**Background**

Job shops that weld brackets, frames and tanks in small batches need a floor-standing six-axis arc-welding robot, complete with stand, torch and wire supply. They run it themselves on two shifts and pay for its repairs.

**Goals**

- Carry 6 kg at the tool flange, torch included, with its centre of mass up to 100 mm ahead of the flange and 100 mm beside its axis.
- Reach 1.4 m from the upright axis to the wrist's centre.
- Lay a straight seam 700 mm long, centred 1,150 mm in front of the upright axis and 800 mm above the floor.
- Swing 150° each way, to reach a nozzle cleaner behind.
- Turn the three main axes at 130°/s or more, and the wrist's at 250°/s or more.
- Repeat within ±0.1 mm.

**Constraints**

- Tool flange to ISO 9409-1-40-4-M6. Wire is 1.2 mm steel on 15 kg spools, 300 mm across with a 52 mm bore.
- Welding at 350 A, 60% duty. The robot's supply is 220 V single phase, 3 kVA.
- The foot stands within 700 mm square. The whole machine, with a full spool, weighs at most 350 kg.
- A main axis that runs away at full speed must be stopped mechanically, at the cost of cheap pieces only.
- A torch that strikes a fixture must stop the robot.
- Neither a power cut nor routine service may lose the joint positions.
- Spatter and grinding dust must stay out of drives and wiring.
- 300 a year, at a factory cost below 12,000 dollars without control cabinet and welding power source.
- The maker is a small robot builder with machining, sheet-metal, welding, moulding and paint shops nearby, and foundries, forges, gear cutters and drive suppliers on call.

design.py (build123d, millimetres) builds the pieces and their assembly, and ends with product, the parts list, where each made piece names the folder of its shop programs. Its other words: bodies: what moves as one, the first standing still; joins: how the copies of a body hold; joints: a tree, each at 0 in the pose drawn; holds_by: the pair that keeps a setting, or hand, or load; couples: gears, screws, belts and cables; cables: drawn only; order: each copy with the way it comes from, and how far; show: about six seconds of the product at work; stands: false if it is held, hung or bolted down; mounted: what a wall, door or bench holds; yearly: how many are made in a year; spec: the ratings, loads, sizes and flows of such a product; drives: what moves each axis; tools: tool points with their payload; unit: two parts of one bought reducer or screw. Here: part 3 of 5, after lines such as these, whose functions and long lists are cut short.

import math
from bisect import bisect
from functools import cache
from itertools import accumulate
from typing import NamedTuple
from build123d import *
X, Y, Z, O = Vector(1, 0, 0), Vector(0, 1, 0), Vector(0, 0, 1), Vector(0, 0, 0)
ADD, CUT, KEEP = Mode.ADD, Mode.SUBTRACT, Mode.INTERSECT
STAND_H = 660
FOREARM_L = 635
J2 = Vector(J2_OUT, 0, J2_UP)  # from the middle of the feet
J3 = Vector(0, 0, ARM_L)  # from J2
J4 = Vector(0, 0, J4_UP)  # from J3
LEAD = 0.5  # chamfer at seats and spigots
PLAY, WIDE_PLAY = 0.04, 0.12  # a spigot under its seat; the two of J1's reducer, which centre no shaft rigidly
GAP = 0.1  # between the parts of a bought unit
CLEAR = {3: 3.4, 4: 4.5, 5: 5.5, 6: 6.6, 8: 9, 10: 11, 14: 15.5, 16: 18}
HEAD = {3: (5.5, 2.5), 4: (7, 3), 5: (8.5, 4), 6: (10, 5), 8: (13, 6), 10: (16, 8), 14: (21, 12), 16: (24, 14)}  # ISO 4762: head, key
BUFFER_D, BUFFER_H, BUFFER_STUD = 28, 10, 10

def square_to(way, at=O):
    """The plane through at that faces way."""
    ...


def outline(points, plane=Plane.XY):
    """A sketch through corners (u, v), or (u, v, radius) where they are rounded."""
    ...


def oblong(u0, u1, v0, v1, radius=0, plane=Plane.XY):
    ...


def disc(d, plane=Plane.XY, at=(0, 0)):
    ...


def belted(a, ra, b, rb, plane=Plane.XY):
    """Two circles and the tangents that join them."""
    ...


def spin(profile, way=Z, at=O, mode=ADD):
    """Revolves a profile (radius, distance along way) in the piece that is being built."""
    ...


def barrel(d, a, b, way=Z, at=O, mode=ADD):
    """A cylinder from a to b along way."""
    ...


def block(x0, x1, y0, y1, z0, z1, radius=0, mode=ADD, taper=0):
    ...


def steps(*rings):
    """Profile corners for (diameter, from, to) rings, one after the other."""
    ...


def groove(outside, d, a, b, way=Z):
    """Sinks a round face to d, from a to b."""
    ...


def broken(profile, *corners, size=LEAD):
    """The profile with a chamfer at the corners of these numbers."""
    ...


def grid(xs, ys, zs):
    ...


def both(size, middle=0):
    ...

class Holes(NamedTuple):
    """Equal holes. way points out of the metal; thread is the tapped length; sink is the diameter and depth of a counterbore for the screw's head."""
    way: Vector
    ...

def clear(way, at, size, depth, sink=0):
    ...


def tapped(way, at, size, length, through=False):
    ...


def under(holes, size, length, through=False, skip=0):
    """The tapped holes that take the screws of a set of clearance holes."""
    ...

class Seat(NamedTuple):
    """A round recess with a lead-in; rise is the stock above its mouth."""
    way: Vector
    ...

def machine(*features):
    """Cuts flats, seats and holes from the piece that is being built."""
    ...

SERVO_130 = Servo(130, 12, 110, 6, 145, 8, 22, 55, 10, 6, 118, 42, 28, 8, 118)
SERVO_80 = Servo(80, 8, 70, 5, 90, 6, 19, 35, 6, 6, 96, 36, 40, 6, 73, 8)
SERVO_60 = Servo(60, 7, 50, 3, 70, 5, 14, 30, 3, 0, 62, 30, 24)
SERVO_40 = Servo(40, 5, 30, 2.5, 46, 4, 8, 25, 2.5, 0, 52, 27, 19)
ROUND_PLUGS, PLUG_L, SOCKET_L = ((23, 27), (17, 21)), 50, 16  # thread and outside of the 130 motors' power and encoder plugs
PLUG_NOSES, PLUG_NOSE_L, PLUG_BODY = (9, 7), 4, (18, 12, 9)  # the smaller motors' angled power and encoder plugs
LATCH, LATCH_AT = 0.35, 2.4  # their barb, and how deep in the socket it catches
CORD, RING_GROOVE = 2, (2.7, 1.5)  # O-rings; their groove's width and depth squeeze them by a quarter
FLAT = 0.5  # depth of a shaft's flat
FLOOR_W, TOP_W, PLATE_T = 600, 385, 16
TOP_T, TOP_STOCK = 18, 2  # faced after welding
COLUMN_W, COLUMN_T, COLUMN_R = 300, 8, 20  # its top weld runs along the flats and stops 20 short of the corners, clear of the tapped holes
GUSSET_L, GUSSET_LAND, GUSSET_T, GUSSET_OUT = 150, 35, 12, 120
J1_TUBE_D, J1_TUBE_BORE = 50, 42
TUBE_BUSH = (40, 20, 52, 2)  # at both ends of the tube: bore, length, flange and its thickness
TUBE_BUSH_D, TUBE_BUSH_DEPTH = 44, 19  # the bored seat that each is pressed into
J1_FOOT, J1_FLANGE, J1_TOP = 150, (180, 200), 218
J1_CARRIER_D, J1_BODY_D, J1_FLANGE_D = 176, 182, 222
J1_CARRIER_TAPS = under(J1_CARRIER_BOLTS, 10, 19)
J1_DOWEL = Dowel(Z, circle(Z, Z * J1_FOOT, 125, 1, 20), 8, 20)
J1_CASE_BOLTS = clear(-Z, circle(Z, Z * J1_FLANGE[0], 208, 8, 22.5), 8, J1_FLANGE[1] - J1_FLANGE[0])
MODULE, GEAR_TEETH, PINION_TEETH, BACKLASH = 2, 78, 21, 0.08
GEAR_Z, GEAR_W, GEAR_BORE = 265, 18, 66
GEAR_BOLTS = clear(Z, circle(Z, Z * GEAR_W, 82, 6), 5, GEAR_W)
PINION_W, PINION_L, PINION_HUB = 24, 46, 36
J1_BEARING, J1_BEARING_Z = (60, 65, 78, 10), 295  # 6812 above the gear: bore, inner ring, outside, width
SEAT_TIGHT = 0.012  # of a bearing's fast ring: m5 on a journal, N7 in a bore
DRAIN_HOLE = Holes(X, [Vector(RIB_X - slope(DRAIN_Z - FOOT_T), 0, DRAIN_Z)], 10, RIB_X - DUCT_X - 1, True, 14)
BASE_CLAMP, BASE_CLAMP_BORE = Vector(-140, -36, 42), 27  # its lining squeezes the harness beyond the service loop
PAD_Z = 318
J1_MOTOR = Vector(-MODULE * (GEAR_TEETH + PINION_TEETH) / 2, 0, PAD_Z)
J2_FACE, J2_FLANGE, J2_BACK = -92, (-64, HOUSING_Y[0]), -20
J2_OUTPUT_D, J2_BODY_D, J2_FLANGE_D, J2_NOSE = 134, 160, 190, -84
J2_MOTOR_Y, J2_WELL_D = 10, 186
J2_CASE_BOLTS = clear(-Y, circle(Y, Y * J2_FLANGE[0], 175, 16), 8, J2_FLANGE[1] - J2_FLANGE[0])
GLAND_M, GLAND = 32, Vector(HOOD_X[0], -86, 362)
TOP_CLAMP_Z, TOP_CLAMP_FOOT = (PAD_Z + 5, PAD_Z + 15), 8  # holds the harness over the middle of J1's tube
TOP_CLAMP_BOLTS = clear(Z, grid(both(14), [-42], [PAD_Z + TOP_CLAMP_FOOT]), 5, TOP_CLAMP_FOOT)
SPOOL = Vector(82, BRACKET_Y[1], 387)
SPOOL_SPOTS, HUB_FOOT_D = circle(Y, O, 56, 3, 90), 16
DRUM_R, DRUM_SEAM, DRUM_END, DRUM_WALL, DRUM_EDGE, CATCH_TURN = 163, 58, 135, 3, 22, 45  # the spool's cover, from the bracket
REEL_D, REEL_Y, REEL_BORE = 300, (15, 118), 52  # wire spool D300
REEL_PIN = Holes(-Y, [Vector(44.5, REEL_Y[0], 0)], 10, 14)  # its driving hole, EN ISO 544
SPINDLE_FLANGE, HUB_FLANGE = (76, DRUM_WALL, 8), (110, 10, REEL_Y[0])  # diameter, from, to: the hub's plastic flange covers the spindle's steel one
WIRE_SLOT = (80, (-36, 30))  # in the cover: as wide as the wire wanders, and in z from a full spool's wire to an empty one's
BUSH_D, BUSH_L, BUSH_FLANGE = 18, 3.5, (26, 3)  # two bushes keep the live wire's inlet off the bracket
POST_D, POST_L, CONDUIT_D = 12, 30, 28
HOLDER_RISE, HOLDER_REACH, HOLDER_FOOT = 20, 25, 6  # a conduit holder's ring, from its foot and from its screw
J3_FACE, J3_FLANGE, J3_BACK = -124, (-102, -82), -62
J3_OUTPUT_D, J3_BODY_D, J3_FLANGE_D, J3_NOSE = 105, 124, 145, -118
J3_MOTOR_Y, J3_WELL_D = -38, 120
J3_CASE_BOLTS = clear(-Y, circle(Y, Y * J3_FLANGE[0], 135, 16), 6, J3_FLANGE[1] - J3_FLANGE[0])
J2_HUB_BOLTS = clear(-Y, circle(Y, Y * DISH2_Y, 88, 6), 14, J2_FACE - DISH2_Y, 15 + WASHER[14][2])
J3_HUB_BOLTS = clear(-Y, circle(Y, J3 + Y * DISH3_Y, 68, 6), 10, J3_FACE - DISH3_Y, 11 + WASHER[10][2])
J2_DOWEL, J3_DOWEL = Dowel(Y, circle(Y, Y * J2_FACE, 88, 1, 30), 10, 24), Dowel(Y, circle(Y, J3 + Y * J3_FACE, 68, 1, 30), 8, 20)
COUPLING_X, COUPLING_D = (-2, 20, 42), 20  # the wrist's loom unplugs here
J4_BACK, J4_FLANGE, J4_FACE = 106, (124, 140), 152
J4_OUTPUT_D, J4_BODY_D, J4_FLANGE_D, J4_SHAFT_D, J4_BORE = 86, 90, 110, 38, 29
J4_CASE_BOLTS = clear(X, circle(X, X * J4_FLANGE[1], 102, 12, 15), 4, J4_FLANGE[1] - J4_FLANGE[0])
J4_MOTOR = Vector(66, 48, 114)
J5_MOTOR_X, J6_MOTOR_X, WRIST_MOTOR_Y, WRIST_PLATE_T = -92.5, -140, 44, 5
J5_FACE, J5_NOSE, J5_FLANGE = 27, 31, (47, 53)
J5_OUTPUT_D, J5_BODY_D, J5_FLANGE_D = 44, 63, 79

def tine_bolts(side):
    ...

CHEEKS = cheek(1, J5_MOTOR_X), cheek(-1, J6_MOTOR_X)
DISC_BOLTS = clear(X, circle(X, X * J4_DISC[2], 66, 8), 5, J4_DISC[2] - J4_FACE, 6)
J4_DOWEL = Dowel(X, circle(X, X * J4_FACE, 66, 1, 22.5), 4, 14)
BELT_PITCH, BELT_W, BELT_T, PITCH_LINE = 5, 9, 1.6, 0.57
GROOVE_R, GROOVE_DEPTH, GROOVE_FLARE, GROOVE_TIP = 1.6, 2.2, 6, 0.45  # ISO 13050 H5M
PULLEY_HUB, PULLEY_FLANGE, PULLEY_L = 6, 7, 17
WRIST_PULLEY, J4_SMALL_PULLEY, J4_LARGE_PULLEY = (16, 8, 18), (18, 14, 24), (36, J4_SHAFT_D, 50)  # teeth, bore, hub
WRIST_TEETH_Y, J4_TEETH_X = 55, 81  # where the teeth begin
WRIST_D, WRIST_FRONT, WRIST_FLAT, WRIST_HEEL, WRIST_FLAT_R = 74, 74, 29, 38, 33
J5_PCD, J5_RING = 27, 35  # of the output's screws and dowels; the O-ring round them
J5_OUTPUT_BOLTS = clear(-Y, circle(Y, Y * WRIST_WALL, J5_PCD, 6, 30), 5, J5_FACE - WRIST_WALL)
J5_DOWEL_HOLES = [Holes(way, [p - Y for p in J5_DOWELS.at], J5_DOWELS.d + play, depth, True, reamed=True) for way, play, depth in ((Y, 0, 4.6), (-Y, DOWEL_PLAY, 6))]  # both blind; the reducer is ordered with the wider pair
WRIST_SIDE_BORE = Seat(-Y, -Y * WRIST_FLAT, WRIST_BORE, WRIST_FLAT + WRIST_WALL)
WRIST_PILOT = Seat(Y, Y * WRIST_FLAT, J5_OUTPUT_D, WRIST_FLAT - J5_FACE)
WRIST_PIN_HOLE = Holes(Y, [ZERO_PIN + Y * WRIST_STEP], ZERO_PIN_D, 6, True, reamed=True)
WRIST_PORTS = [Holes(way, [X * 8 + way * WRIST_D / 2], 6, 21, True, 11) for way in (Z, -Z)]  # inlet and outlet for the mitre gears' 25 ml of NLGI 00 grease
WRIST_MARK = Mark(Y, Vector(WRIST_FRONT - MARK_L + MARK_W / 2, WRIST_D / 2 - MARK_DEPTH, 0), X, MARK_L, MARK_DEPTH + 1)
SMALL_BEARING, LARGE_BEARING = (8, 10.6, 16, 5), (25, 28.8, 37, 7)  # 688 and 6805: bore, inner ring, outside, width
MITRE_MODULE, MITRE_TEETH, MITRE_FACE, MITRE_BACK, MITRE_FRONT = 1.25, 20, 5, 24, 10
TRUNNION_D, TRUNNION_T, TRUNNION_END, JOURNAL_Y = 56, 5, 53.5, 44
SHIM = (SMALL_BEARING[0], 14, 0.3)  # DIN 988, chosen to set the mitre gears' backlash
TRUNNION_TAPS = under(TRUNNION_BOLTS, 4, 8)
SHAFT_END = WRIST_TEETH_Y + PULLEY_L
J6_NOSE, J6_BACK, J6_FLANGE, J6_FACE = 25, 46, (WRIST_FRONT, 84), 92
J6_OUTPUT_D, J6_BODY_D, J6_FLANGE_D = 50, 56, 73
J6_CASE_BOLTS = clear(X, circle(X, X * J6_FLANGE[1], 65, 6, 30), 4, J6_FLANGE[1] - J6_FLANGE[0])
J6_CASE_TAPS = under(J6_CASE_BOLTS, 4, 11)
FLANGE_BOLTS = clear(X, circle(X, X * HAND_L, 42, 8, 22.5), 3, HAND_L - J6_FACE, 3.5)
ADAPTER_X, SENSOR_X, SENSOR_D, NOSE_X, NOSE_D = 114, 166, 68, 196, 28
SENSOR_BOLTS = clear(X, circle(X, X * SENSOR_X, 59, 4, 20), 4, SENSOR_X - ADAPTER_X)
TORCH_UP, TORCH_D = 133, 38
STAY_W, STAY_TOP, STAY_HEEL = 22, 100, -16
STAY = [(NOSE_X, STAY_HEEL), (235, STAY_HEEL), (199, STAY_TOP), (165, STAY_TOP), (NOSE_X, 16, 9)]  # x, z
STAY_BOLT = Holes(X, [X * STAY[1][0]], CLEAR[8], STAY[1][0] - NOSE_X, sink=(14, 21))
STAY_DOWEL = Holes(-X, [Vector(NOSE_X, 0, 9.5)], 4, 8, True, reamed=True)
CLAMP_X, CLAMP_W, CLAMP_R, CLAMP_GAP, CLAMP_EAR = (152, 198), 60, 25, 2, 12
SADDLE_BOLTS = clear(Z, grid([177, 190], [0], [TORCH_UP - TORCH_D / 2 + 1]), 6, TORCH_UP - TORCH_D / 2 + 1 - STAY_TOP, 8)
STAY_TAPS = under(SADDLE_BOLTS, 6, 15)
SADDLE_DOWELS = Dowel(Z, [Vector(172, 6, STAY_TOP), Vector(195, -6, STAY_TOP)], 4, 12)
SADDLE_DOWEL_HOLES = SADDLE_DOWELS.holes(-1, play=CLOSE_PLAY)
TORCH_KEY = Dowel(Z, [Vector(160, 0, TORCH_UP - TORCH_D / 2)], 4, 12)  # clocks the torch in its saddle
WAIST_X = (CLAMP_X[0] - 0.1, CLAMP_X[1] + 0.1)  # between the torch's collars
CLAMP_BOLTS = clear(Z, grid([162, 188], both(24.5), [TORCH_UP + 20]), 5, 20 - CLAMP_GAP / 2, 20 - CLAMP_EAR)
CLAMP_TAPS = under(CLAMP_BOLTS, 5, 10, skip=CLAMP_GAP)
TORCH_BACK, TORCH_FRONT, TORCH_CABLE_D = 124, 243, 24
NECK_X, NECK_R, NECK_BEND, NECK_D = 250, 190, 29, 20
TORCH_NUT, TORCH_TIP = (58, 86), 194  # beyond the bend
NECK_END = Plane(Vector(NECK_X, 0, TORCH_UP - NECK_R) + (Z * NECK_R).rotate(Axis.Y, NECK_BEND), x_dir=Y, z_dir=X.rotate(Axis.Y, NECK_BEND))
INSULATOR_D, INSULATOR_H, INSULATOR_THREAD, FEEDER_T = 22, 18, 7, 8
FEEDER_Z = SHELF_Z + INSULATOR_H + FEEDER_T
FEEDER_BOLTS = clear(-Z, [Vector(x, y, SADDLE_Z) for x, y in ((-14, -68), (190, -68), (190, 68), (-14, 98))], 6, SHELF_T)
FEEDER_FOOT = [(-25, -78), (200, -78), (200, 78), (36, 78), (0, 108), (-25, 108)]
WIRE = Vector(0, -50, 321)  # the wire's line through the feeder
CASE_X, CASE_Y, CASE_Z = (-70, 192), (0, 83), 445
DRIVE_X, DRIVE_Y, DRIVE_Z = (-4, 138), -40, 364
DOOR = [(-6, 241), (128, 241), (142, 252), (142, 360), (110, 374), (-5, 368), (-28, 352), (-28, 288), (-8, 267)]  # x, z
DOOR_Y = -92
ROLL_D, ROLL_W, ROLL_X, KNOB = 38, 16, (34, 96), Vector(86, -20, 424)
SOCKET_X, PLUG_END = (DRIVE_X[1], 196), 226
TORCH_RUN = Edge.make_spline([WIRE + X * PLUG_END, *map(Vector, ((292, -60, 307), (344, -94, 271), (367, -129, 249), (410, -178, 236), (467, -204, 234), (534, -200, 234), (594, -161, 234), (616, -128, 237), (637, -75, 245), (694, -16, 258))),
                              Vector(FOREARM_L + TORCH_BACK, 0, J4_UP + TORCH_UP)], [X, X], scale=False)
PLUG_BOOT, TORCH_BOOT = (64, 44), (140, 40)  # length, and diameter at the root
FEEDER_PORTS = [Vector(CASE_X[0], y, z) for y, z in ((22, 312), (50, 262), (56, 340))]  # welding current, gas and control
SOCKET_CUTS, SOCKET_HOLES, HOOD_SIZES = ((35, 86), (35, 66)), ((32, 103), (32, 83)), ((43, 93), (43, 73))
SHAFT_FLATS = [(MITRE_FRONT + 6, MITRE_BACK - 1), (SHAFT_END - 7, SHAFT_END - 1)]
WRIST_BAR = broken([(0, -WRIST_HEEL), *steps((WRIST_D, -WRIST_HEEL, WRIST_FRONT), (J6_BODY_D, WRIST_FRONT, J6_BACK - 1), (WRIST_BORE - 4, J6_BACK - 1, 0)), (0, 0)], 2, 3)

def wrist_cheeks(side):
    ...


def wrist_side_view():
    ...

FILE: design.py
def make_wrist_body():
    with BuildPart() as body:
        spin(WRIST_BAR, X)
        extrude(wrist_side_view(), WRIST_D, both=True, mode=KEEP)
        machine(*wrist_cheeks(1), *wrist_cheeks(-1), WRIST_SIDE_BORE, WRIST_PILOT)
        machine(J5_OUTPUT_BOLTS, J5_DOWEL_HOLES[0], TRUNNION_TAPS, J6_CASE_TAPS, *WRIST_PORTS, WRIST_PIN_HOLE, WRIST_MARK)
    return body.part


# ================================================================ gears and pulleys
def tooth_angle(module, teeth, radius, backlash):
    """Half the angle that a 20 degree involute tooth fills at that radius."""
    base = module * teeth / 2 * math.cos(math.radians(20))
    involute = lambda a: math.tan(a) - a
    return (math.pi * module / 2 - backlash) / (module * teeth) + involute(math.radians(20)) - involute(math.acos(min(base / radius, 1)))


def spur_outline(teeth):
    root, tip = MODULE * (teeth / 2 - 1.25), MODULE * (teeth / 2 + 1)
    start = max(root, MODULE * teeth / 2 * math.cos(math.radians(20)))
    polar = lambda r, a: Vector(r * math.cos(a), r * math.sin(a))
    flank = [(r, tooth_angle(MODULE, teeth, r, BACKLASH)) for r in (start + (tip - start) * (k / 4) ** 1.5 for k in range(5))]
    edges = []
    for turn in (2 * math.pi * k / teeth for k in range(teeth)):
        up, down = [polar(r, turn - a) for r, a in flank], [polar(r, turn + a) for r, a in flank[::-1]]
        feet = [polar(root, turn + flank[0][1] * way) for way in (-1, 1)]
        edges += [Edge.make_spline(up), Edge.make_three_point_arc(up[-1], polar(tip, turn), down[0]), Edge.make_spline(down)]
        edges += [Edge.make_line(feet[0], up[0]), Edge.make_line(down[-1], feet[1])] if start > root else []
        edges.append(Edge.make_three_point_arc(feet[1], polar(root, turn + math.pi / teeth), polar(root, turn + 2 * math.pi / teeth - flank[0][1])))
    return Face(Wire(edges))


GEAR_BLANK = broken(steps((MODULE * (GEAR_TEETH + 2), 0, GEAR_W), (GEAR_BORE, GEAR_W, 0)), 2, 3)
PINION_BLANK = broken(steps((MODULE * (PINION_TEETH + 2), 0, PINION_W), (PINION_HUB, PINION_W, PINION_L), (SERVO_130.shaft, PINION_L, 0)), 3, 4, 5)
KEY_DEPTH = 2.8  # DIN 6885, in the hub


def make_j1_gear():
    with BuildPart() as gear:
        extrude(spur_outline(GEAR_TEETH), GEAR_W)
        machine(Seat(Z, Z * GEAR_W, GEAR_BORE, GEAR_W), Seat(-Z, O, GEAR_BORE, 1), GEAR_BOLTS)
    return gear.part


def keyway(servo, a, b):
    block(0, servo.shaft / 2 + KEY_DEPTH, *both(servo.key / 2), a, b, mode=CUT)


def make_j1_pinion():
    with BuildPart() as pinion:
        extrude(spur_outline(PINION_TEETH), PINION_W)
        spin(broken([(0, PINION_W), *steps((PINION_HUB, PINION_W, PINION_L)), (0, PINION_L)], 2))
        machine(Seat(Z, Z * PINION_L, SERVO_130.shaft, PINION_L), Seat(-Z, O, SERVO_130.shaft, 1))
        keyway(SERVO_130, 0, PINION_L)
    return pinion.part


def pulley_d(teeth):
    return round(teeth * BELT_PITCH / math.pi - 2 * PITCH_LINE, 2)


def pulley_taps(teeth, bore, hub):
    """Two set screws, a quarter turn apart; the first bears on the shaft's flat."""
    return [tapped(way, [way * hub / 2 + Z * PULLEY_HUB / 2], 3, (hub - bore) / 2 + 1, True) for way in (X, Y)]


def make_pulley(teeth, bore, hub):
    r = pulley_d(teeth) / 2
    root = r - GROOVE_DEPTH + GROOVE_R
    with BuildPart() as pulley:
        with BuildSketch(Plane.XY.offset(PULLEY_FLANGE)) as rim:
            Circle(r)
            with PolarLocations(root, teeth):
                add(belted((0, 0), GROOVE_R, (4, 0), GROOVE_R + 4 * math.sin(math.radians(GROOVE_FLARE))), mode=CUT)
            fillet([v for v in rim.vertices() if math.hypot(v.X, v.Y) > r - 0.01], GROOVE_TIP)
        extrude(amount=PULLEY_L - PULLEY_FLANGE)
        stack([(hub, 0, PULLEY_HUB), (round(2 * r + 4.6), PULLEY_HUB, PULLEY_FLANGE)], lead=0.3)
        machine(Seat(Z, Z * PULLEY_L, bore, PULLEY_L, 0.3), Seat(-Z, O, bore, 1, 0.3), *pulley_taps(teeth, bore, hub))
    return pulley.part


def make_wrist_pulley():
    return make_pulley(*WRIST_PULLEY)


def make_j4_motor_pulley():
    return make_pulley(*J4_SMALL_PULLEY)


def make_j4_reducer_pulley():
    return make_pulley(*J4_LARGE_PULLEY)


# ================================================================ torch holder
def stay_front_view(plane):
    return belted((0, STAY_HEEL + STAY_W / 2), STAY_W / 2, (0, STAY_TOP + 20), STAY_W / 2, plane)

def make_torch_stay():
    with BuildPart() as stay:
        extrude(outline(STAY, Plane.XZ), STAY_W / 2, both=True)
        extrude(stay_front_view(Plane.YZ.offset(CLAMP_X[0])), 100, mode=KEEP)
        machine(STAY_BOLT, STAY_DOWEL, STAY_TAPS, SADDLE_DOWELS.holes(1))
    return stay.part


def saddle_outline():
    half, top = CLAMP_W / 2, TORCH_UP - CLAMP_GAP / 2
    with BuildSketch() as shape:
        add(outline([(-half, top), (-half, top - 16, 3), (-STAY_W / 2, STAY_TOP), (STAY_W / 2, STAY_TOP), (half, top - 16, 3), (half, top)]))
        with Locations((0, TORCH_UP)):
            Circle(TORCH_D / 2, mode=CUT)
    return shape.face()


def cap_outline():
    low = TORCH_UP + CLAMP_GAP / 2
    with BuildSketch() as shape:
        with Locations((0, TORCH_UP)):
            Circle(CLAMP_R)
        add(oblong(*both(CLAMP_W / 2), low - 3, TORCH_UP + CLAMP_EAR, 2))
        fillet([v for v in shape.vertices() if abs(v.Y - TORCH_UP - CLAMP_EAR) < 0.01 and abs(v.X) < CLAMP_R], 11)
        add(oblong(*both(CLAMP_W), 0, low), mode=CUT)
        with Locations((0, TORCH_UP)):
            Circle(TORCH_D / 2, mode=CUT)
    return shape.face()


def make_torch_saddle():
    with BuildPart() as saddle:
        extrude(Plane.YZ.offset(CLAMP_X[0]) * saddle_outline(), CLAMP_X[1] - CLAMP_X[0], dir=X)
        machine(SADDLE_BOLTS, CLAMP_TAPS, SADDLE_DOWEL_HOLES, TORCH_KEY.holes(1))
    return saddle.part


def make_torch_cap():
    with BuildPart() as cap:
        extrude(Plane.YZ.offset(CLAMP_X[0]) * cap_outline(), CLAMP_X[1] - CLAMP_X[0], dir=X)
        machine(CLAMP_BOLTS)
    return cap.part


# ================================================================ standard parts
def hexagon(across, a, b, way=Z, at=O, mode=ADD):
    corners = [tuple(Vector(across / math.sqrt(3), 0).rotate(Axis.Z, 60 * k))[:2] for k in range(6)]
    return extrude(outline(corners, square_to(way, at + way * a)), b - a, mode=mode)


def stack(rings, way=Z, at=O, lead=LEAD):
    """Revolves (diameter, from, to) rings that follow one another."""
    profile = [(0, rings[0][1]), *steps(*rings), (0, rings[-1][2])]
    return spin(broken(profile, 1, len(profile) - 2, size=lead) if lead else profile, way, at)


def hollow(rings, way=Z):
    """Cuts the room in which such rings turn."""
    for d, a, b in rings:
        barrel(d + 2 * GAP, a - GAP, b + GAP, way, mode=CUT)


def ring_groove(bore, way, at):
    r, (w, depth) = (bore + CORD) / 2, RING_GROOVE
    spin([(r - w / 2, 0), (r + w / 2, 0), (r + w / 2, -depth), (r - w / 2, -depth)], way, at, CUT)


@cache
def make_cap_screw(d, length):
    head, key = HEAD[d]
    with BuildPart() as screw:  # ISO 4762
        stack([(d, -length, 0), (head, 0, d)], lead=d / 10)
        hexagon(key, 0.45 * d, d, mode=CUT)
    return screw.part


@cache
def make_set_screw(d, length):
    with BuildPart() as screw:  # ISO 4026
        stack([(d, -length, 0)], lead=d / 10)
        hexagon(d / 2, -0.6 * d, 0, mode=CUT)
    return screw.part


@cache
def make_dowel(d, length):
    with BuildPart() as dowel:  # ISO 2338
        stack([(d, 0, length)], lead=d / 10)
    return dowel.part


@cache
def make_sleeve(bore, d, length):
    """A washer, a spacer or one ring of a bearing."""
    with BuildPart() as sleeve:
        spin(steps((d, 0, length), (bore, length, 0)))
    return sleeve.part


def ball_track():
    """The inner ring of J1's gear bearing, with the band that its balls sweep."""
    _, ring, outside, width = J1_BEARING
    return [(ring, 0, width / 4), (outside - 4, width / 4, width * 3 / 4), (ring, width * 3 / 4, width)]


def make_gear_bearing_inner():
    with BuildPart() as ring:
        stack(ball_track(), lead=0)
        barrel(J1_BEARING[0], 0, J1_BEARING[3], mode=CUT)
    return ring.part


def make_gear_bearing_outer():
    with BuildPart() as ring:
        stack([(J1_BEARING[2], 0, J1_BEARING[3])], lead=0.3)
        hollow(ball_track())
    return ring.part


def make_nut(thread, across, height):
    with BuildPart() as nut:
        hexagon(across, 0, height)
        barrel(thread, 0, height, mode=CUT)
    return nut.part


@cache
def make_o_ring(bore, cord=CORD):
    with BuildPart() as ring:
        Torus((bore + cord) / 2, cord / 2)
    return ring.part


def make_lip_seal(shaft, d, width):
    r, rim, wall = shaft / 2, d / 2, width / 6
    with BuildPart() as seal:  # DIN 3760 A, its back at z = width
        spin([(rim, 0), (rim, width), (r + wall, width), (r + wall, 3 * wall), (r - 0.2, 1.5 * wall), (r + wall / 2, wall / 2), (r + 1.8 * wall, wall / 2), (r + 1.8 * wall, width - wall), (rim - wall / 1.5, width - wall), (rim - wall / 1.5, 0)])
    return seal.part


# ================================================================ servo motors
def rotor_rings(s):
    brake, back, rear = -s.stator_l - s.brake_l / 2, -s.stator_l - s.brake_l, round(0.7 * s.shaft)
    return [(0.4 * s.side, back - 12, back - 10), (rear, back - 10, brake - 2), (0.55 * s.side, brake - 2, brake + 2), (rear, brake + 2, 10 - s.stator_l),
            (0.45 * s.side, 10 - s.stator_l, -s.flange - 8), (s.shaft + 3, -s.flange - 8, s.shoulder), (s.shaft, s.shoulder, s.shaft_l)]


def servo_body(s, a, b):
    """A length of the motor's body: square, with its corners left out for the screws, and ribbed in the large size."""
    notch = s.pcd / 2 / math.sqrt(2) - HEAD[s.screw][0] / 2 - 1
    with BuildSketch(mode=Mode.PRIVATE) as shape:
        Rectangle(s.side, s.side)
        with GridLocations(2 * notch + s.side, 2 * notch + s.side, 2, 2):
            RectangleRounded(s.side, s.side, s.screw, mode=CUT)
        if s.side > 100:
            with PolarLocations(s.side / 2, 4), Locations([(0, y) for y in (-34, -21, 21, 34)]):
                RectangleRounded(10, 7, 2, mode=CUT)
    extrude(Plane.XY.offset(a) * shape.sketch, b - a)


def servo_outlet(s, k):
    """The power socket (0) or the encoder's (1)."""
    at = s.outlets()[k]
    if s.side > 100:
        stack([(ROUND_PLUGS[k][1], -9, 4), (ROUND_PLUGS[k][0], 4, SOCKET_L)], X, at)
    else:
        block(0.3 * s.side, at.X, *both(8), *both(8, at.Z), 2)
        r, floor = PLUG_NOSES[k] / 2, -PLUG_NOSE_L - 0.5
        spin([(0, 0), (r + LEAD, 0), (r, -LEAD), (r, -LATCH_AT), (r + LATCH + 0.1, -LATCH_AT - LATCH - 0.1), (r + LATCH + 0.1, floor), (0, floor)], X, at, CUT)


@cache
def make_stator(s):
    with BuildPart() as stator:
        block(*both(s.side / 2), *both(s.side / 2), -s.flange, 0)
        barrel(s.pcd + 2.5 * s.screw, -s.flange, 0, mode=KEEP)
        stack([(s.pilot - PLAY, -1, s.pilot_l)])
        servo_body(s, -s.stator_l, -s.flange)
        hollow(rotor_rings(s))
        machine(s.bolts())
        if s.ring:
            ring_groove(s.ring, Z, O)
    return stator.part


@cache
def make_brake(s):
    with BuildPart() as brake:
        servo_body(s, -s.stator_l - s.brake_l, -s.stator_l)
        servo_outlet(s, 0)
        hollow(rotor_rings(s))
    return brake.part


@cache
def make_encoder(s):
    back = -s.stator_l - s.brake_l
    with BuildPart() as encoder:
        spin([(0, back), (0.45 * s.side, back), (0.45 * s.side, back - s.encoder_l, s.side / 20), (0, back - s.encoder_l)])
        servo_outlet(s, 1)
        hollow(rotor_rings(s))
    return encoder.part


@cache
def make_rotor(s):
    r = s.shaft / 2
    with BuildPart() as rotor:
        stack(rotor_rings(s))
        if s.key:  # DIN 6885 A
            extrude(belted((0, s.shoulder + 5), s.key / 2, (0, s.shaft_l - 5), s.key / 2, Plane.YZ.offset(r - 2)), KEY_DEPTH + 1.7)
            machine(s.end_tap())
        else:
            block(r - FLAT, r, -r, r, s.shoulder + 1, s.shaft_l, mode=CUT)
    return rotor.part


def make_motor_plug(k):
    thread, d = ROUND_PLUGS[k]
    with BuildPart() as plug:
        stack([(d, 0, 20), (d - 3, 20, PLUG_L - 10), (d - 10, PLUG_L - 10, PLUG_L)], lead=1)
        barrel(thread, 0, SOCKET_L - 4, mode=CUT)
    return plug.part


def make_angled_plug(k):
    """Its nose is slit into four springy fingers, which latch in the socket; the lead leaves toward +x."""
    (length, w, h), r = PLUG_BODY, PLUG_NOSES[k] / 2 - 0.05
    with BuildPart() as plug:
        block(-w / 2, length - w / 2, *both(w / 2), 0, h, 3)
        barrel(PLUG_NOSES[k] + 1, 0, PLUG_NOSE_L, mode=CUT)
        spin([(r - 0.7, PLUG_NOSE_L), (r, PLUG_NOSE_L), (r, -LATCH_AT), (r + LATCH + 0.05, -LATCH_AT - LATCH - 0.05), (r - 0.2, -PLUG_NOSE_L), (r - 0.7, -PLUG_NOSE_L)])
        with BuildSketch():
            Rectangle(PLUG_NOSES[k] + 0.9, 1)
            Rectangle(1, PLUG_NOSES[k] + 0.9)
        extrude(amount=PLUG_NOSE_L, both=True, mode=CUT)
    return plug.part


def make_coupling_half(k):
    """The socket (0) on the arm's harness or the plug (1) on the wrist's loom."""
    back, face, front = COUPLING_X
    with BuildPart() as half:
        if k:
            stack([(COUPLING_D - 4, face - 8, face), (COUPLING_D, face, front - 6), (COUPLING_D - 3, front - 6, front)], X)
        else:
            stack([(COUPLING_D - 3, back, back + 6), (COUPLING_D, back + 6, face)], X)
            machine(Seat(X, X * face, COUPLING_D - 4, 8.5))
    return half.part


# ================================================================ reducers
class Reducer(NamedTuple):
    """A bought gear unit: its three members as (diameter, from, to) rings along way, and their holes."""
    way: Vector
    case: list
    output: list
    input: list
    bolts: Holes
    taps: Holes
    bores: tuple = (0, 0)  # through the output and the input
    rings: tuple = ()  # bores of the O-rings in the output's face
    motor: tuple = ()  # the servo whose shaft sits in the input, and where its flange lies
    flat: tuple = ()  # on the input: the shaft's diameter, from, to
    input_taps: tuple = ()
    pins: tuple = ()  # reamed holes in the output's face
    pilot_ring: tuple = ()  # on the case's pilot: the diameter of its seat, and how far along it lies


CARRIER_RINGS, HUB_RING = (158, 73), 50  # outside and inside the carrier's screws; inside a hub's screws
J1_REDUCER = Reducer(Z, [(J1_FLANGE_D, *J1_FLANGE), (J1_BODY_D - WIDE_PLAY, J1_FLANGE[1], J1_TOP)],
                     [(J1_CARRIER_D - WIDE_PLAY, J1_FOOT, 179), (150, 179, 208), (164, 208, J1_TOP)],
                     [(80, 200, 204), (88, 204, 210), (80, 210, 253), (96, 253, GEAR_Z), (GEAR_BORE - PLAY, GEAR_Z, GEAR_Z + 8),
                      (J1_BEARING[1] - 1, GEAR_Z + 8, J1_BEARING_Z), (J1_BEARING[0] + SEAT_TIGHT, J1_BEARING_Z, J1_BEARING_Z + J1_BEARING[3])],
                     J1_CASE_BOLTS, J1_CARRIER_TAPS, (J1_TUBE_D + 2, J1_TUBE_D + 3), CARRIER_RINGS, pins=(J1_DOWEL.holes(-1),), input_taps=(tapped(Z, [p + Z * (GEAR_Z - GEAR_W) for p in GEAR_BOLTS.at], 5, 8),))
J2_REDUCER = Reducer(Y, [(J2_BODY_D, J2_NOSE, J2_FLANGE[0]), (J2_FLANGE_D, *J2_FLANGE), (J2_BODY_D - PLAY, J2_FLANGE[1], J2_BACK)],
                     [(J2_OUTPUT_D - PLAY, J2_FACE, -70), (120, -70, -34), (J2_OUTPUT_D, -34, J2_BACK)],
                     [(24, -76, -66), (30, -66, -60), (24, -60, -52), (36, -52, J2_MOTOR_Y - SERVO_130.shoulder)],
                     J2_CASE_BOLTS, under(J2_HUB_BOLTS, 14, 24), (22, CLEAR[8]), (HUB_RING,), (SERVO_130, J2_MOTOR_Y), pins=(J2_DOWEL.holes(-1),), pilot_ring=(J2_BODY_D, J2_FLANGE[1] + 6))
J3_REDUCER = Reducer(Y, [(J3_BODY_D, J3_NOSE, J3_FLANGE[0]), (J3_FLANGE_D, *J3_FLANGE), (J3_BODY_D - PLAY, J3_FLANGE[1], J3_BACK)],
                     [(J3_OUTPUT_D - PLAY, J3_FACE, -106), (92, -106, -74), (J3_OUTPUT_D, -74, J3_BACK)],
                     [(18, -104, -96), (24, -96, -90), (18, -90, -78), (30, -78, J3_MOTOR_Y - SERVO_80.shoulder)],
                     J3_CASE_BOLTS, under(J3_HUB_BOLTS, 10, 21).moved(-J3), (16, CLEAR[6]), (HUB_RING,), (SERVO_80, J3_MOTOR_Y), pins=(J3_DOWEL.moved(-J3).holes(-1),), pilot_ring=(J3_BODY_D, J3_FLANGE[1] + 6))
J4_REDUCER = Reducer(X, [(J4_BODY_D - PLAY, J4_BACK, J4_FLANGE[0]), (J4_FLANGE_D, *J4_FLANGE)],
                     [(70, 112, 118), (62, 118, 134), (J4_OUTPUT_D - PLAY, 134, J4_FACE)],
                     [(J4_SHAFT_D, J4_TEETH_X, 124), (44, 124, 130), (J4_SHAFT_D, 130, J4_FACE - 1)],
                     J4_CASE_BOLTS, under(DISC_BOLTS, 5, 9), (J4_BORE, J4_BORE), pins=(J4_DOWEL.holes(1),), flat=(J4_SHAFT_D, J4_TEETH_X + 10, J4_TEETH_X + PULLEY_L + 1))
J5_REDUCER = Reducer(Y, [(J5_BODY_D - PLAY, J5_NOSE, J5_FLANGE[0]), (J5_FLANGE_D, *J5_FLANGE)],
                     [(J5_OUTPUT_D - PLAY, J5_FACE, 35), (50, 35, 38), (J5_OUTPUT_D, 38, 41)],
                     [(8, 37, 44), (14, 44, 49), (8, 49, SHAFT_END)],
                     tine_bolts(1), under(J5_OUTPUT_BOLTS, 5, 10.5), rings=(J5_RING,), pins=(J5_DOWEL_HOLES[1],), flat=(8, *SHAFT_FLATS[1]))
J6_REDUCER = Reducer(X, [(30, J6_NOSE, J6_BACK), (J6_BODY_D - PLAY, J6_BACK, J6_FLANGE[0]), (J6_FLANGE_D, *J6_FLANGE)],
                     [(44, 68, 74), (38, 74, 80), (J6_OUTPUT_D - PLAY, 80, J6_FACE)],
                     [(8, MITRE_FRONT, MITRE_BACK + SHIM[2]), (12, MITRE_BACK + SHIM[2], 30), (14, 30, 36), (8, 36, 72)],
                     J6_CASE_BOLTS, under(FLANGE_BOLTS, 3, 7), flat=(8, *SHAFT_FLATS[0]), pilot_ring=(J6_BODY_D, J6_FLANGE[0] - 9))


def make_reducer_case(r):
    with BuildPart() as case:
        stack(r.case, r.way)
        hollow(r.output + r.input, r.way)
        machine(r.bolts)
        if r.pilot_ring:
            (d, at), (w, depth) = r.pilot_ring, RING_GROOVE
            groove(d, d - 2 * depth, *both(w / 2, at), r.way)
    return case.part


def make_reducer_ring(r):
    return make_o_ring(r.pilot_ring[0] - 2 * RING_GROOVE[1])


def make_reducer_output(r):
    with BuildPart() as output:
        stack(r.output, r.way)
        hollow(r.input, r.way)
        if r.bores[0]:
            barrel(r.bores[0], r.output[0][1], r.output[-1][2], r.way, mode=CUT)
        for bore in r.rings:
            ring_groove(bore, -r.way, r.way * r.output[0][1])
        machine(r.taps, *r.pins)
    return output.part


def make_reducer_input(r):
    """A keyway or flat lies toward the first direction across the axis."""
    plane, end = square_to(r.way), r.input[-1][2]
    with BuildPart() as shaft:
        stack(r.input, r.way)
        if r.bores[1]:
            barrel(r.bores[1], r.input[0][1], end, r.way, mode=CUT)
        if r.motor:
            servo, flange = r.motor
            depth = end - flange + servo.shaft_l + 0.5
            machine(Seat(r.way, r.way * end, servo.shaft, depth))
            extrude(oblong(0, servo.shaft / 2 + KEY_DEPTH, *both(servo.key / 2), plane=plane.offset(end)), -depth, mode=CUT)
        if r.flat:
            d, a, b = r.flat
            extrude(oblong(d / 2 - FLAT, d, -d, d, plane=plane.offset(a)), b - a, mode=CUT)
        machine(*r.input_taps)
    return shaft.part


# ================================================================ belts and mitre gears
def make_belt(a, teeth_a, teeth_b):
    """Its back, round a pulley at a and one at the origin; the teeth aren't drawn."""
    ra, rb = pulley_d(teeth_a) / 2, pulley_d(teeth_b) / 2
    with BuildPart() as belt:
        extrude(belted(a, ra + BELT_T, (0, 0), rb + BELT_T), BELT_W)
        extrude(belted(a, ra, (0, 0), rb), BELT_W, mode=CUT)
    return belt.part


MITRE_TAP = tapped(X, [Vector(10, 0, sum(SHAFT_FLATS[0]) / 2)], 3, 7, True)


def make_mitre_gear():
    """The cone's apex is the origin."""
    m, r = MITRE_MODULE, MITRE_MODULE * MITRE_TEETH / 2
    cone, spur = r * math.sqrt(2), MITRE_TEETH * math.sqrt(2)
    back = Plane((r, 0, r), x_dir=Y, z_dir=X + Z)
    flank = [(cone + v, math.pi / spur - tooth_angle(m, spur, cone + v, 0.2)) for v in (-1.25 * m, 0, 1.3 * m)]
    gap = [back.from_local_coords((way * radius * math.sin(a), cone - radius * math.cos(a))) for way in (1, -1) for radius, a in flank[::way]]
    tip = Vector(r + m / math.sqrt(2), r - m / math.sqrt(2))
    toe = tip * (1 - MITRE_FACE / cone)
    with BuildPart() as gear:
        spin([(4, MITRE_FRONT), (toe.X + toe.Y - MITRE_FRONT, MITRE_FRONT), (toe.X, toe.Y), (tip.X, tip.Y), (10, 2 * r - 10), (10, MITRE_BACK - 0.5), *steps((SMALL_BEARING[1], MITRE_BACK - 0.5, MITRE_BACK)), (4, MITRE_BACK)])
        cutter = Solid.make_loft([Wire.make_polygon([p * scale for p in gap]) for scale in (0.6, 1.05)], True)
        add([cutter.rotate(Axis.Z, 360 * k / MITRE_TEETH) for k in range(MITRE_TEETH)], mode=CUT)
        machine(MITRE_TAP)
    return gear.part


# ================================================================ stops and cable fittings
EYE_T, EYE_L = 1, 20
SPRING_WASHER = (5.3, 11, 1.2)  # DIN 6796, as pressed flat


def make_earth_lug():
    with BuildPart() as lug:  # ring terminal for M5
        extrude(belted((0, 0), 5, (EYE_L - 8, 0), 2.5), EYE_T)
        barrel(5, EYE_L - 10, EYE_L, X, Z * 2.5)
        barrel(5.3, 0, EYE_T, mode=CUT)
    return lug.part


def make_drain_plug():
    with BuildPart() as plug:
        stack([(DRAIN_HOLE.d, -10, 2)])
        hexagon(17, 1, 7)
    return plug.part


def make_stud_buffer(d, h):
    r = d / 2
    with BuildPart() as buffer:
        spin([(0, -BUFFER_STUD), (3, -BUFFER_STUD), (3, 0), (r, 0), (r, h, 3), (0, h)])
        hexagon(6, h - 4, h, mode=CUT)
    return buffer.part


CLAMP_WIDE, CLAMP_WALL = 12, 4


def pillar_tap(height):
    return tapped(Z, [Z * height], 5, 9)._replace(depth=10)


def make_pillar_clamp(bore, height):
    """A split ring round the leads, which run along x, on a pillar with a threaded insert."""
    with BuildPart() as clamp:
        barrel(bore + 2 * CLAMP_WALL, *both(CLAMP_WIDE / 2), X)
        stack([(CLAMP_WIDE - 1, 0, height)])
        barrel(bore, *both(CLAMP_WIDE / 2), X, mode=CUT)
        machine(pillar_tap(height))
    return clamp.part


def make_top_clamp():
    with BuildPart() as clamp:
        block(*both(21), -49, -18, PAD_Z, PAD_Z + TOP_CLAMP_FOOT, 4)
        barrel(TUBE_BUSH[2] + 4, PAD_Z, TOP_CLAMP_Z[0], mode=CUT)
        barrel(TUBE_BUSH[2] + 2, *TOP_CLAMP_Z)
        barrel(BASE_CLAMP_BORE, PAD_Z, TOP_CLAMP_Z[1], mode=CUT)
        machine(TOP_CLAMP_BOLTS)
    return clamp.part


def make_tube_bush():
    bore, length, flange, t = TUBE_BUSH
    with BuildPart() as bush:
        spin([*steps((TUBE_BUSH_D + 0.08, t - length, 0), (flange, 0, t)), (bore / 2, t, 3), (bore / 2, t - length)])
    return bush.part


def make_conduit_holder():
    ring = Vector(-HOLDER_REACH, 0, HOLDER_RISE)
    with BuildPart() as holder:
        block(-HOLDER_REACH, 7, *both(7), 0, HOLDER_FOOT, 2)
        block(*both(8, ring.X), *both(7), 0, 8)
        barrel(CONDUIT_D + 8, -7, 7, Y, ring)
        barrel(CONDUIT_D + 1, -7, 7, Y, ring, CUT)
        machine(clear(Z, [Z * HOLDER_FOOT], 5, HOLDER_FOOT))
    return holder.part


GLAND_THREAD, GLAND_L, GLAND_BORE = 10, 34, 25


def make_gland():
    with BuildPart() as gland:
        stack([(GLAND_M, -GLAND_THREAD, 0), (GLAND_M + 2, 0, 14), (CONDUIT_D + 8, 14, GLAND_L)], lead=1)
        hexagon(36, 0, 7)
        barrel(GLAND_BORE, -GLAND_THREAD, GLAND_L, mode=CUT)
        barrel(CONDUIT_D + 0.4, 16, GLAND_L, mode=CUT)
    return gland.part


BEND_RISE, BEND_REACH, BEND_R = 44, 56, 32


def make_conduit_elbow():
    with BuildPart() as elbow:
        with BuildLine(Plane.XZ) as run:
            FilletPolyline((0, 0), (0, BEND_RISE), (BEND_REACH, BEND_RISE), radius=BEND_R)
        sweep(disc(GLAND_BORE + 6), run.line)
        stack([(GLAND_M, -GLAND_THREAD, 0), (GLAND_M + 5, 0, 7)])
        stack([(CONDUIT_D + 8, BEND_R + 2, BEND_REACH)], X, Z * BEND_RISE, 1)
        sweep(disc(GLAND_BORE), run.line, mode=CUT)
        barrel(GLAND_BORE, -GLAND_THREAD, 0, mode=CUT)
        barrel(CONDUIT_D + 0.4, BEND_REACH - 18, BEND_REACH, X, Z * BEND_RISE, CUT)
    return elbow.part


def make_grommet(hole, length, leads=(), over=0.4):
    """It goes in toward -y, and is so much over its hole; leads are x, z and the diameter to which each stretches its bore."""
    with BuildPart() as grommet:
        stack([(hole + over, -length, 0), (hole + 6, 0, 2)], Y, lead=over / 2 + LEAD)
        for x, z, d in leads:
            barrel(d, -length, 2, Y, Vector(x, 0, z), CUT)
    return grommet.part


HOUSING_H, HOOD_H = 29, 52
HOOD_END = HOUSING_H + HOOD_H + 22
CONNECTOR_BOLTS = [clear(Z, grid(both(w / 2), both(h / 2), [5]), 4, 5) for w, h in SOCKET_HOLES]


def make_connector_housing(k):
    """Its foot is z = 0, and y runs along it."""
    (w, length), cut = HOOD_SIZES[k], SOCKET_CUTS[k]
    with BuildPart() as housing:
        block(*both(w / 2), *both(length / 2 + 10), 0, 5, 4)
        block(*both(w / 2), *both(length / 2), 5, HOUSING_H, 5)
        block(*both(cut[0] / 2 - 1), *both(cut[1] / 2 - 4), -14, 0, 2)
        for x in both(w / 2 + 1):  # locking lever
            extrude(outline([(-8, 10, 4), (8, 10, 4), (26, 40, 3), (-26, 40, 3)], Plane.YZ.offset(x - 1)), 2)
        machine(CONNECTOR_BOLTS[k])
    return housing.part


def make_connector_hood(k):
    w, length = HOOD_SIZES[k]
    with BuildPart() as hood:
        block(*both(w / 2), *both(length / 2), HOUSING_H, HOUSING_H + HOOD_H, 5)
        fillet(hood.edges().group_by(Axis.Z)[-1], 4)
        stack([(32 - 6 * k, HOUSING_H + HOOD_H - 2, HOOD_END - 12), (28 - 6 * k, HOOD_END - 12, HOOD_END)], lead=2)
    return hood.part


# ================================================================ wire spool: origin on the bracket, y along its axis
def make_spool_cover():
    r, w = DRUM_R, DRUM_WALL
    with BuildPart() as cover:
        spin([(0, 0), (r - 2, 0, 8), (r, DRUM_SEAM - 5), (r + 1.5, DRUM_SEAM - 5), (r + 1.5, DRUM_SEAM - 2), (r, DRUM_SEAM), (r - w, DRUM_SEAM), (r - w - 2, w, 5), (0, w)], Y)
        catch(DRUM_SEAM - 44, DRUM_SEAM - 9)
        wire_slot()
        machine(Holes(Y, [p + Y * w for p in SPOOL_SPOTS], HUB_FOOT_D + 0.4, w))
    return cover.part


def wire_slot():
    extrude(oblong(*both(WIRE_SLOT[0] / 2, sum(REEL_Y) / 2), *WIRE_SLOT[1], 9, Plane.YZ.offset(-DRUM_R + 20)), -28, mode=CUT)


def catch(a, b):
    """The ribs that carry the cover's catch."""
    plane = Plane(O, x_dir=X.rotate(Axis.Y, -CATCH_TURN), z_dir=Z.rotate(Axis.Y, -CATCH_TURN))
    high = (DRUM_R + 12, DRUM_R) if a >= DRUM_SEAM else (DRUM_R, DRUM_R + 12)
    for side in (-27, -11, 8, 24):
        extrude(outline([(DRUM_R - 4.5, a), (high[0], a), (high[1], b), (DRUM_R - 4.5, b)], plane.offset(side)), 3)
    seam = (a, a + 6) if a >= DRUM_SEAM else (b - 6, b)
    extrude(oblong(DRUM_R - 2, DRUM_R + 12, *seam, plane=plane.offset(-27)), 54)


def make_spool_lid():
    r, w, a, b = DRUM_R, DRUM_WALL, DRUM_SEAM, DRUM_END
    with BuildPart() as lid:
        spin([(r - w, a), (r + 1.6, a), (r + 1.6, a - 5.1), (r + 1, a - 5.1), (r + 1.6, a - 8), (r + 3.5, a - 8), (r + 3.5, a + 3), (r, a + 3), (r - 2, b, DRUM_EDGE), (0, b), (0, b - w), (r - w - 2, b - w, DRUM_EDGE - w)], Y)
        catch(a, a + 52)
        wire_slot()
    return lid.part


HUB_TAPS = tapped(-Y, SPOOL_SPOTS, 8, SPINDLE_FLANGE[2], True)
SPINDLE = [(20, HUB_FLANGE[1] - GAP, 90), (30, 90, 104)]  # its journal, and the brake's friction washer and spring
HUB_THREAD = {"male": True, "d": 40, "pitch": 3, "from": [0, REEL_Y[1] - 4, 0], "to": [0, REEL_Y[1] + 12, 0]}


def make_spool_spindle():
    """The hub's fixed part. The self-locking nut at its end sets the brake to 0.5 N m, which is 4 to 5 N on the wire."""
    with BuildPart() as spindle:
        stack([SPINDLE_FLANGE, (40, SPINDLE_FLANGE[2], SPINDLE[0][1]), *SPINDLE], Y)
        hexagon(17, SPINDLE[1][2], SPINDLE[1][2] + 8, Y)
        for at in SPOOL_SPOTS:  # its feet stand on the bracket, through the cover
            barrel(HUB_FOOT_D, 0, DRUM_WALL, Y, at)
        machine(HUB_TAPS)
    return spindle.part


def make_spool_hub():
    """All plastic; it turns with the spool, which its pin drives and its nut clamps against the flange."""
    shoulder, end = HUB_THREAD["from"][1], HUB_THREAD["to"][1]
    with BuildPart() as hub:
        stack([HUB_FLANGE, (REEL_BORE - 1.5, REEL_Y[0], shoulder), (HUB_THREAD["d"], shoulder, end)], Y)
        stack([(REEL_PIN.d - 0.5, -1, REEL_PIN.depth - 2)], Y, REEL_PIN.at[0])
        hollow([SPINDLE[0], (*SPINDLE[1][:2], end)], Y)
    return hub.part


def make_wire_spool():
    a, b = REEL_Y
    with BuildPart() as spool:  # EN ISO 544 S300
        spin(steps((REEL_D, a, a + 5), (REEL_D - 20, a + 5, b - 5), (REEL_D, b - 5, b), (REEL_BORE, b, a)), Y)
        machine(REEL_PIN)
    return spool.part


INLET_L, INLET_STUD = 50, 22

def make_wire_inlet():
    with BuildPart() as inlet:
        stack([(12, -INLET_STUD, 0), (14, 0, 18), (22, 18, 40), (18, 40, INLET_L)])
        hexagon(19, 0, 10)
        spin([(0, -INLET_STUD), (4.5, -INLET_STUD), (1.5, 8 - INLET_STUD, 30), (1.5, INLET_L), (0, INLET_L)], mode=CUT)
    return inlet.part


def make_inlet_bush():
    with BuildPart() as bush:
        spin(broken(steps((BUSH_D, -BUSH_L, 0), (BUSH_FLANGE[0], 0, BUSH_FLANGE[1]), (12.3, BUSH_FLANGE[1], -BUSH_L)), 0))
    return bush.part


# ================================================================ wire feeder: the elbow's origin
ROLLS = grid(ROLL_X, [WIRE.Y], both(ROLL_D / 2 + 0.6, WIRE.Z))
WIRE_GUIDE = -44
FEEDER_TAPS = under(FEEDER_BOLTS, 6, FEEDER_T, True, INSULATOR_H)
GAS_TAP = tapped(X, [Vector(CASE_X[1], 62, 262)], 10, 8)
SOCKET_TAP = tapped(X, [WIRE + X * SOCKET_X[0]], 16, 14, True)
FRONT_SCREWS = tapped(X, [Vector(CASE_X[1], y, z) for y, z in ((50, 280), (78, 272))], 4, 9)  # hold the gas valve
AIR_TAP = tapped(X, [Vector(CASE_X[1], 74, 300)], 8, 8)
AXLE_HOLES = Holes(-Y, [Vector(p.X, DRIVE_Y, p.Z) for p in ROLLS], 14, 12)
PEG_HOLES = Holes(-Y, [Vector(x, DRIVE_Y, z) for x, z in ((6, 252), (128, 354))], 6, 8)  # for the door


INSULATOR_TAP = tapped(-Z, [O], 6, INSULATOR_THREAD + 1)._replace(depth=INSULATOR_THREAD + 1.5)


def make_insulator():
    """Its stud and its insert don't meet."""
    with BuildPart() as insulator:
        stack([(INSULATOR_D, 0, INSULATOR_H), (6, INSULATOR_H, INSULATOR_H + INSULATOR_THREAD)])
        machine(INSULATOR_TAP)
    return insulator.part


def make_feeder_body():
    """The foot, the drive plate with its pressure knob, and the case of motor and gas valve."""
    with BuildPart() as body:
        block(*CASE_X, *CASE_Y, FEEDER_Z, CASE_Z)
        fillet(body.edges().filter_by(Axis.X).group_by(Axis.Y)[-1].sort_by(Axis.Z)[-1], 8)
        extrude(outline([(*p, 6) for p in FEEDER_FOOT], Plane.XY.offset(FEEDER_Z)), -FEEDER_T)
        hexagon(10, FEEDER_T, FEEDER_T + 5, at=FEEDER_TAPS.at[1])
        block(*DRIVE_X, DRIVE_Y, CASE_Y[0], FEEDER_Z, DRIVE_Z, 3)
        stack([(12, DRIVE_Z - KNOB.Z, -40), (28, -40, 0)], at=KNOB, lead=2)
        block(DRIVE_X[0], DRIVE_X[0] + 12, WIRE.Y - 10, DRIVE_Y, *both(14, WIRE.Z))
        stack([(16, WIRE_GUIDE, DRIVE_X[0])], X, WIRE)
        for port in FEEDER_PORTS:
            stack([(22, 0, 16)], -X, port, 1)
        block(SOCKET_X[0] - SOCKET_TAP.depth, SOCKET_X[0], WIRE.Y - 14, DRIVE_Y, *both(14, WIRE.Z))
        machine(FEEDER_TAPS, GAS_TAP, FRONT_SCREWS, AIR_TAP, SOCKET_TAP, AXLE_HOLES, PEG_HOLES)
    return body.part


def make_feeder_door():
    w = 2
    with BuildPart() as door:
        extrude(outline([(*p, 6) for p in DOOR], Plane.XZ.offset(-DRIVE_Y)), DRIVE_Y - DOOR_Y)
        chamfer(door.edges().group_by(Axis.Y)[0], 3)
        extrude(offset(outline([(*p, 6) for p in DOOR], Plane.XZ.offset(-DRIVE_Y)), -w - 1, mode=Mode.PRIVATE), DRIVE_Y - DOOR_Y - w, mode=CUT)
        block(DRIVE_X[1] - 10, 150, WIRE.Y - 21, DRIVE_Y, WIRE.Z - 54, WIRE.Z + 21, mode=CUT)
        block(WIRE_GUIDE, DRIVE_X[0] - 2, WIRE.Y - 10, DRIVE_Y, *both(10, WIRE.Z), mode=CUT)
        for at in PEG_HOLES.at:
            stack([(PEG_HOLES.d + 2, DOOR_Y - DRIVE_Y + 1, 0), (PEG_HOLES.d, 0, PEG_HOLES.depth - 1)], Y, at)
    return door.part


def make_feed_rolls():
    """Four rolls with their gears and knobs, on their carrier."""
    half, back = ROLL_W / 2, DRIVE_Y - WIRE.Y
    with BuildPart() as rolls:
        for at in ROLLS:
            stack([(14, -half - 14, -half), (ROLL_D, -half, half), (AXLE_HOLES.d, half, back + AXLE_HOLES.depth - 1)], Y, at, 1)
        block(ROLL_X[0] - 14, ROLL_X[1] + 22, DRIVE_Y - 1.5, DRIVE_Y, WIRE.Z - 72, WIRE.Z + 36)
        stack([(12, -half - 8, -half), (34, -half, back)], Y, Vector(sum(ROLL_X) / 2, WIRE.Y, WIRE.Z - 52), 1)
    return rolls.part


def make_torch_socket():
    a, b = SOCKET_X
    with BuildPart() as socket:  # Euro central connector
        stack([(SOCKET_TAP.d, a - SOCKET_TAP.thread, a), (38, a, b)], X, WIRE, 1)
        block(a + 12, b - 14, *both(8, WIRE.Y + 4), WIRE.Z - 52, WIRE.Z - 10, 2)
        hexagon(17, 0, 14, -Y, Vector(a + 28, WIRE.Y - 4, WIRE.Z - 38))
    return socket.part


def make_gas_outlet():
    with BuildPart() as outlet:
        stack([(GAS_TAP.d, -GAS_TAP.thread, 0), (24, 0, 18), (18, 18, 36)], X, GAS_TAP.at[0], 1)
    return outlet.part


def make_air_outlet():
    with BuildPart() as outlet:
        stack([(AIR_TAP.d, -AIR_TAP.thread, 0), (10, 0, 16)], X, AIR_TAP.at[0], 1)
        hexagon(12, 0, 5, X, AIR_TAP.at[0])
    return outlet.part


# ================================================================ torch
def make_torch_plug():
    a, b = SOCKET_X[1], PLUG_END
    with BuildPart() as plug:
        spin([(19, a - 10), (28, a - 10, 2), (28, a + 16, 2), (23, a + 18), (PLUG_BOOT[1] / 2, b), (0, b), (0, a), (19, a)], X, WIRE)
    return plug.part


def make_boot(length, d, end):
    """The tapered sleeve at the plug's end (0) of the torch's cable, or at the torch's (1); the elbow's origin."""
    shares = [k / 4 for k in range(5)]
    spots = [abs(end - s * length / TORCH_RUN.length) for s in shares]
    planes = [Plane(TORCH_RUN @ u, x_dir=Z.cross(TORCH_RUN % u), z_dir=TORCH_RUN % u) for u in spots]
    with BuildPart() as boot:
        loft([disc(d + (TORCH_CABLE_D + 6 - d) * s, plane) for s, plane in zip(shares, planes)])
        loft([disc(TORCH_CABLE_D + 1, plane) for plane in planes], mode=CUT)
    return boot.part


PLUG_NUT = {"d": 38, "pitch": 2, "from": list(WIRE + X * SOCKET_X[1]), "to": list(WIRE + X * (SOCKET_X[1] - 10))}
NOSE_TAP = under(STAY_BOLT, 8, 14)
SENSOR_LEAD = Vector(ADAPTER_X + 6, 0, SENSOR_D / 2 + 6)


def make_shock_sensor():
    r = SENSOR_D / 2
    with BuildPart() as sensor:
        spin([(0, ADAPTER_X), (r, ADAPTER_X), (r, SENSOR_X - 1), (r - 1, SENSOR_X), (24, SENSOR_X), (24, SENSOR_X + 5, 2), (20, SENSOR_X + 7), (22, SENSOR_X + 12, 2), (NOSE_D / 2, SENSOR_X + 18), (NOSE_D / 2, NOSE_X), (0, NOSE_X)], X)
        block(ADAPTER_X + 2, SENSOR_X - 6, -r + 1, -r + 12, -8, 24, 1)
        block(ADAPTER_X + 10, SENSOR_X - 20, -r, 3 - r, 4, 18, mode=CUT)
        barrel(8, r - 2, r + 1, -Y, Vector(SENSOR_X - 13, 0, 4))
        block(SENSOR_LEAD.X, SENSOR_X - 10, *both(7), r - 4, SENSOR_LEAD.Z + 6, 3)
        machine(SENSOR_BOLTS, NOSE_TAP, Holes(X, STAY_DOWEL.at, STAY_DOWEL.d, 7))
    return sensor.part


def make_torch_body():
    r = TORCH_D / 2
    with BuildPart() as body:
        spin([(0, TORCH_BACK), (TORCH_BOOT[1] / 2, TORCH_BACK), (r - 1, 126), (r - 1, 129), (r + 2, 130), (r + 2, WAIST_X[0]), *steps((TORCH_D, *WAIST_X)), (r + 2, WAIST_X[1]), (r + 2, TORCH_FRONT, 4), (0, TORCH_FRONT)], X, Z * TORCH_UP)
        ends = [(x, 0) for x in both(1, TORCH_KEY.at[0].X)]
        extrude(belted(ends[0], TORCH_KEY.d / 2, ends[1], TORCH_KEY.d / 2, Plane.XY.offset(TORCH_KEY.at[0].Z)), TORCH_KEY.length / 2 + 1, mode=CUT)
    return body.part


def make_torch_neck():
    start, end = Vector(NECK_X, 0, TORCH_UP), NECK_END.origin
    with BuildPart() as neck:
        with BuildLine() as run:
            Line(Vector(TORCH_FRONT, 0, TORCH_UP), start)
            TangentArc(start, end, tangent=X)
            Line(end, end + NECK_END.z_dir * TORCH_NUT[0])
        sweep(disc(NECK_D, square_to(X, Vector(TORCH_FRONT, 0, TORCH_UP))), run.line)
    return neck.part


def make_tip_holder():
    a, b = TORCH_NUT
    with BuildPart() as nut:
        stack([(NECK_D + 3, a, b - 8), (NECK_D, b - 8, b), (12, b, TORCH_TIP - 36), (7, TORCH_TIP - 36, TORCH_TIP - 2)], lead=1)
    return nut.part


def make_torch_nozzle():
    a, b = TORCH_NUT[1], TORCH_TIP
    with BuildPart() as nozzle:
        spin([(6, a), (10.5, a), (10.5, b - 24), (8.5, b), (7, b), (9, b - 24), (9, a + 24), (6, a + 24)])
    return nozzle.part


# ================================================================ places
def facing(frame, at, way, across=None):
    """The place in frame whose z points along way, and whose x along across."""
    return frame * Location(Plane(at, x_dir=across or square_to(way).x_dir, z_dir=way))


BASE = Pos(0, 0, STAND_H)
ARM = BASE * Pos(J2)
ELBOW = ARM * Pos(J3)
ROLL = ELBOW * Pos(J4)
WRIST = ROLL * Pos(FOREARM_L, 0, 0)
DRUM = BASE * Pos(SPOOL)
TOP_PLATE = Pos(0, 0, STAND_H - TOP_T)
GUSSETS = [facing(Rot(0, 0, 90 * k), Vector(COLUMN_W / 2, y + GUSSET_T / 2, PLATE_T), -Y) for k in range(4) for y in both(GUSSET_OUT)]

SERVOS = {1: SERVO_130, 2: SERVO_130, 3: SERVO_80, 4: SERVO_60, 5: SERVO_40, 6: SERVO_40}
MOTOR = {1: facing(BASE, J1_MOTOR, -Z, Y), 2: facing(ARM, Y * J2_MOTOR_Y, -Y, -X), 3: facing(ELBOW, Y * J3_MOTOR_Y, -Y, -Z),
         4: facing(ELBOW, J4_MOTOR, X, Z), 5: facing(WRIST, CHEEKS[0].motor, Y, Z), 6: facing(WRIST, CHEEKS[1].motor, -Y, Z)}
ROTOR = {**MOTOR, 1: facing(BASE, J1_MOTOR, -Z, -X), 2: facing(ARM, Y * J2_MOTOR_Y, -Y), 3: facing(ELBOW, Y * J3_MOTOR_Y, -Y)}
PINION = facing(BASE, J1_MOTOR - Z * (SERVO_130.shoulder + PINION_L), Z, -X)
WASHER_T = 3
GEAR = BASE * Pos(0, 0, GEAR_Z)
J4_PLATE = facing(ELBOW, J4_MOTOR, X)
WRIST_PLATES = [facing(WRIST, side.motor, side.face.way) for side in CHEEKS]
BEVEL = facing(WRIST, O, -Y, X.rotate(Axis.Y, 180 / MITRE_TEETH))
MITRES = [facing(WRIST, O, X), BEVEL]
J4_PULLEYS = [ROTOR[4] * Pos(0, 0, J4_TEETH_X - PULLEY_FLANGE - J4_MOTOR.X), facing(ROLL, X * (J4_TEETH_X + PULLEY_L), -X)]
WRIST_PULLEYS = [*(ROTOR[k] * Pos(0, 0, WRIST_TEETH_Y - PULLEY_FLANGE - WRIST_MOTOR_Y) for k in (5, 6)), facing(WRIST, Y * SHAFT_END, -Y), facing(BEVEL, Z * SHAFT_END, -Z)]
GRUB_L = 5
PULLEY_BORES = list(zip(J4_PULLEYS + WRIST_PULLEYS, (J4_SMALL_PULLEY[1], J4_LARGE_PULLEY[1], *[WRIST_PULLEY[1]] * 4)))
GRUBS = [*(facing(place, Vector(bore / 2 - FLAT + GRUB_L, 0, PULLEY_HUB / 2), X) for place, bore in PULLEY_BORES),
         *(facing(place, Vector(SMALL_BEARING[0] / 2 - FLAT + GRUB_L, 0, MITRE_TAP.at[0].Z), X) for place in MITRES)]
SECOND_GRUBS = [facing(place, Vector(0, bore / 2 + GRUB_L, PULLEY_HUB / 2), Y) for place, bore in PULLEY_BORES]
SMALL_BEARINGS = [facing(WRIST, -Y * y, -Y) for y in (MITRE_BACK, TRUNNION_END - SMALL_BEARING[3])]
JOURNAL = facing(WRIST, -Y * JOURNAL_Y, -Y)
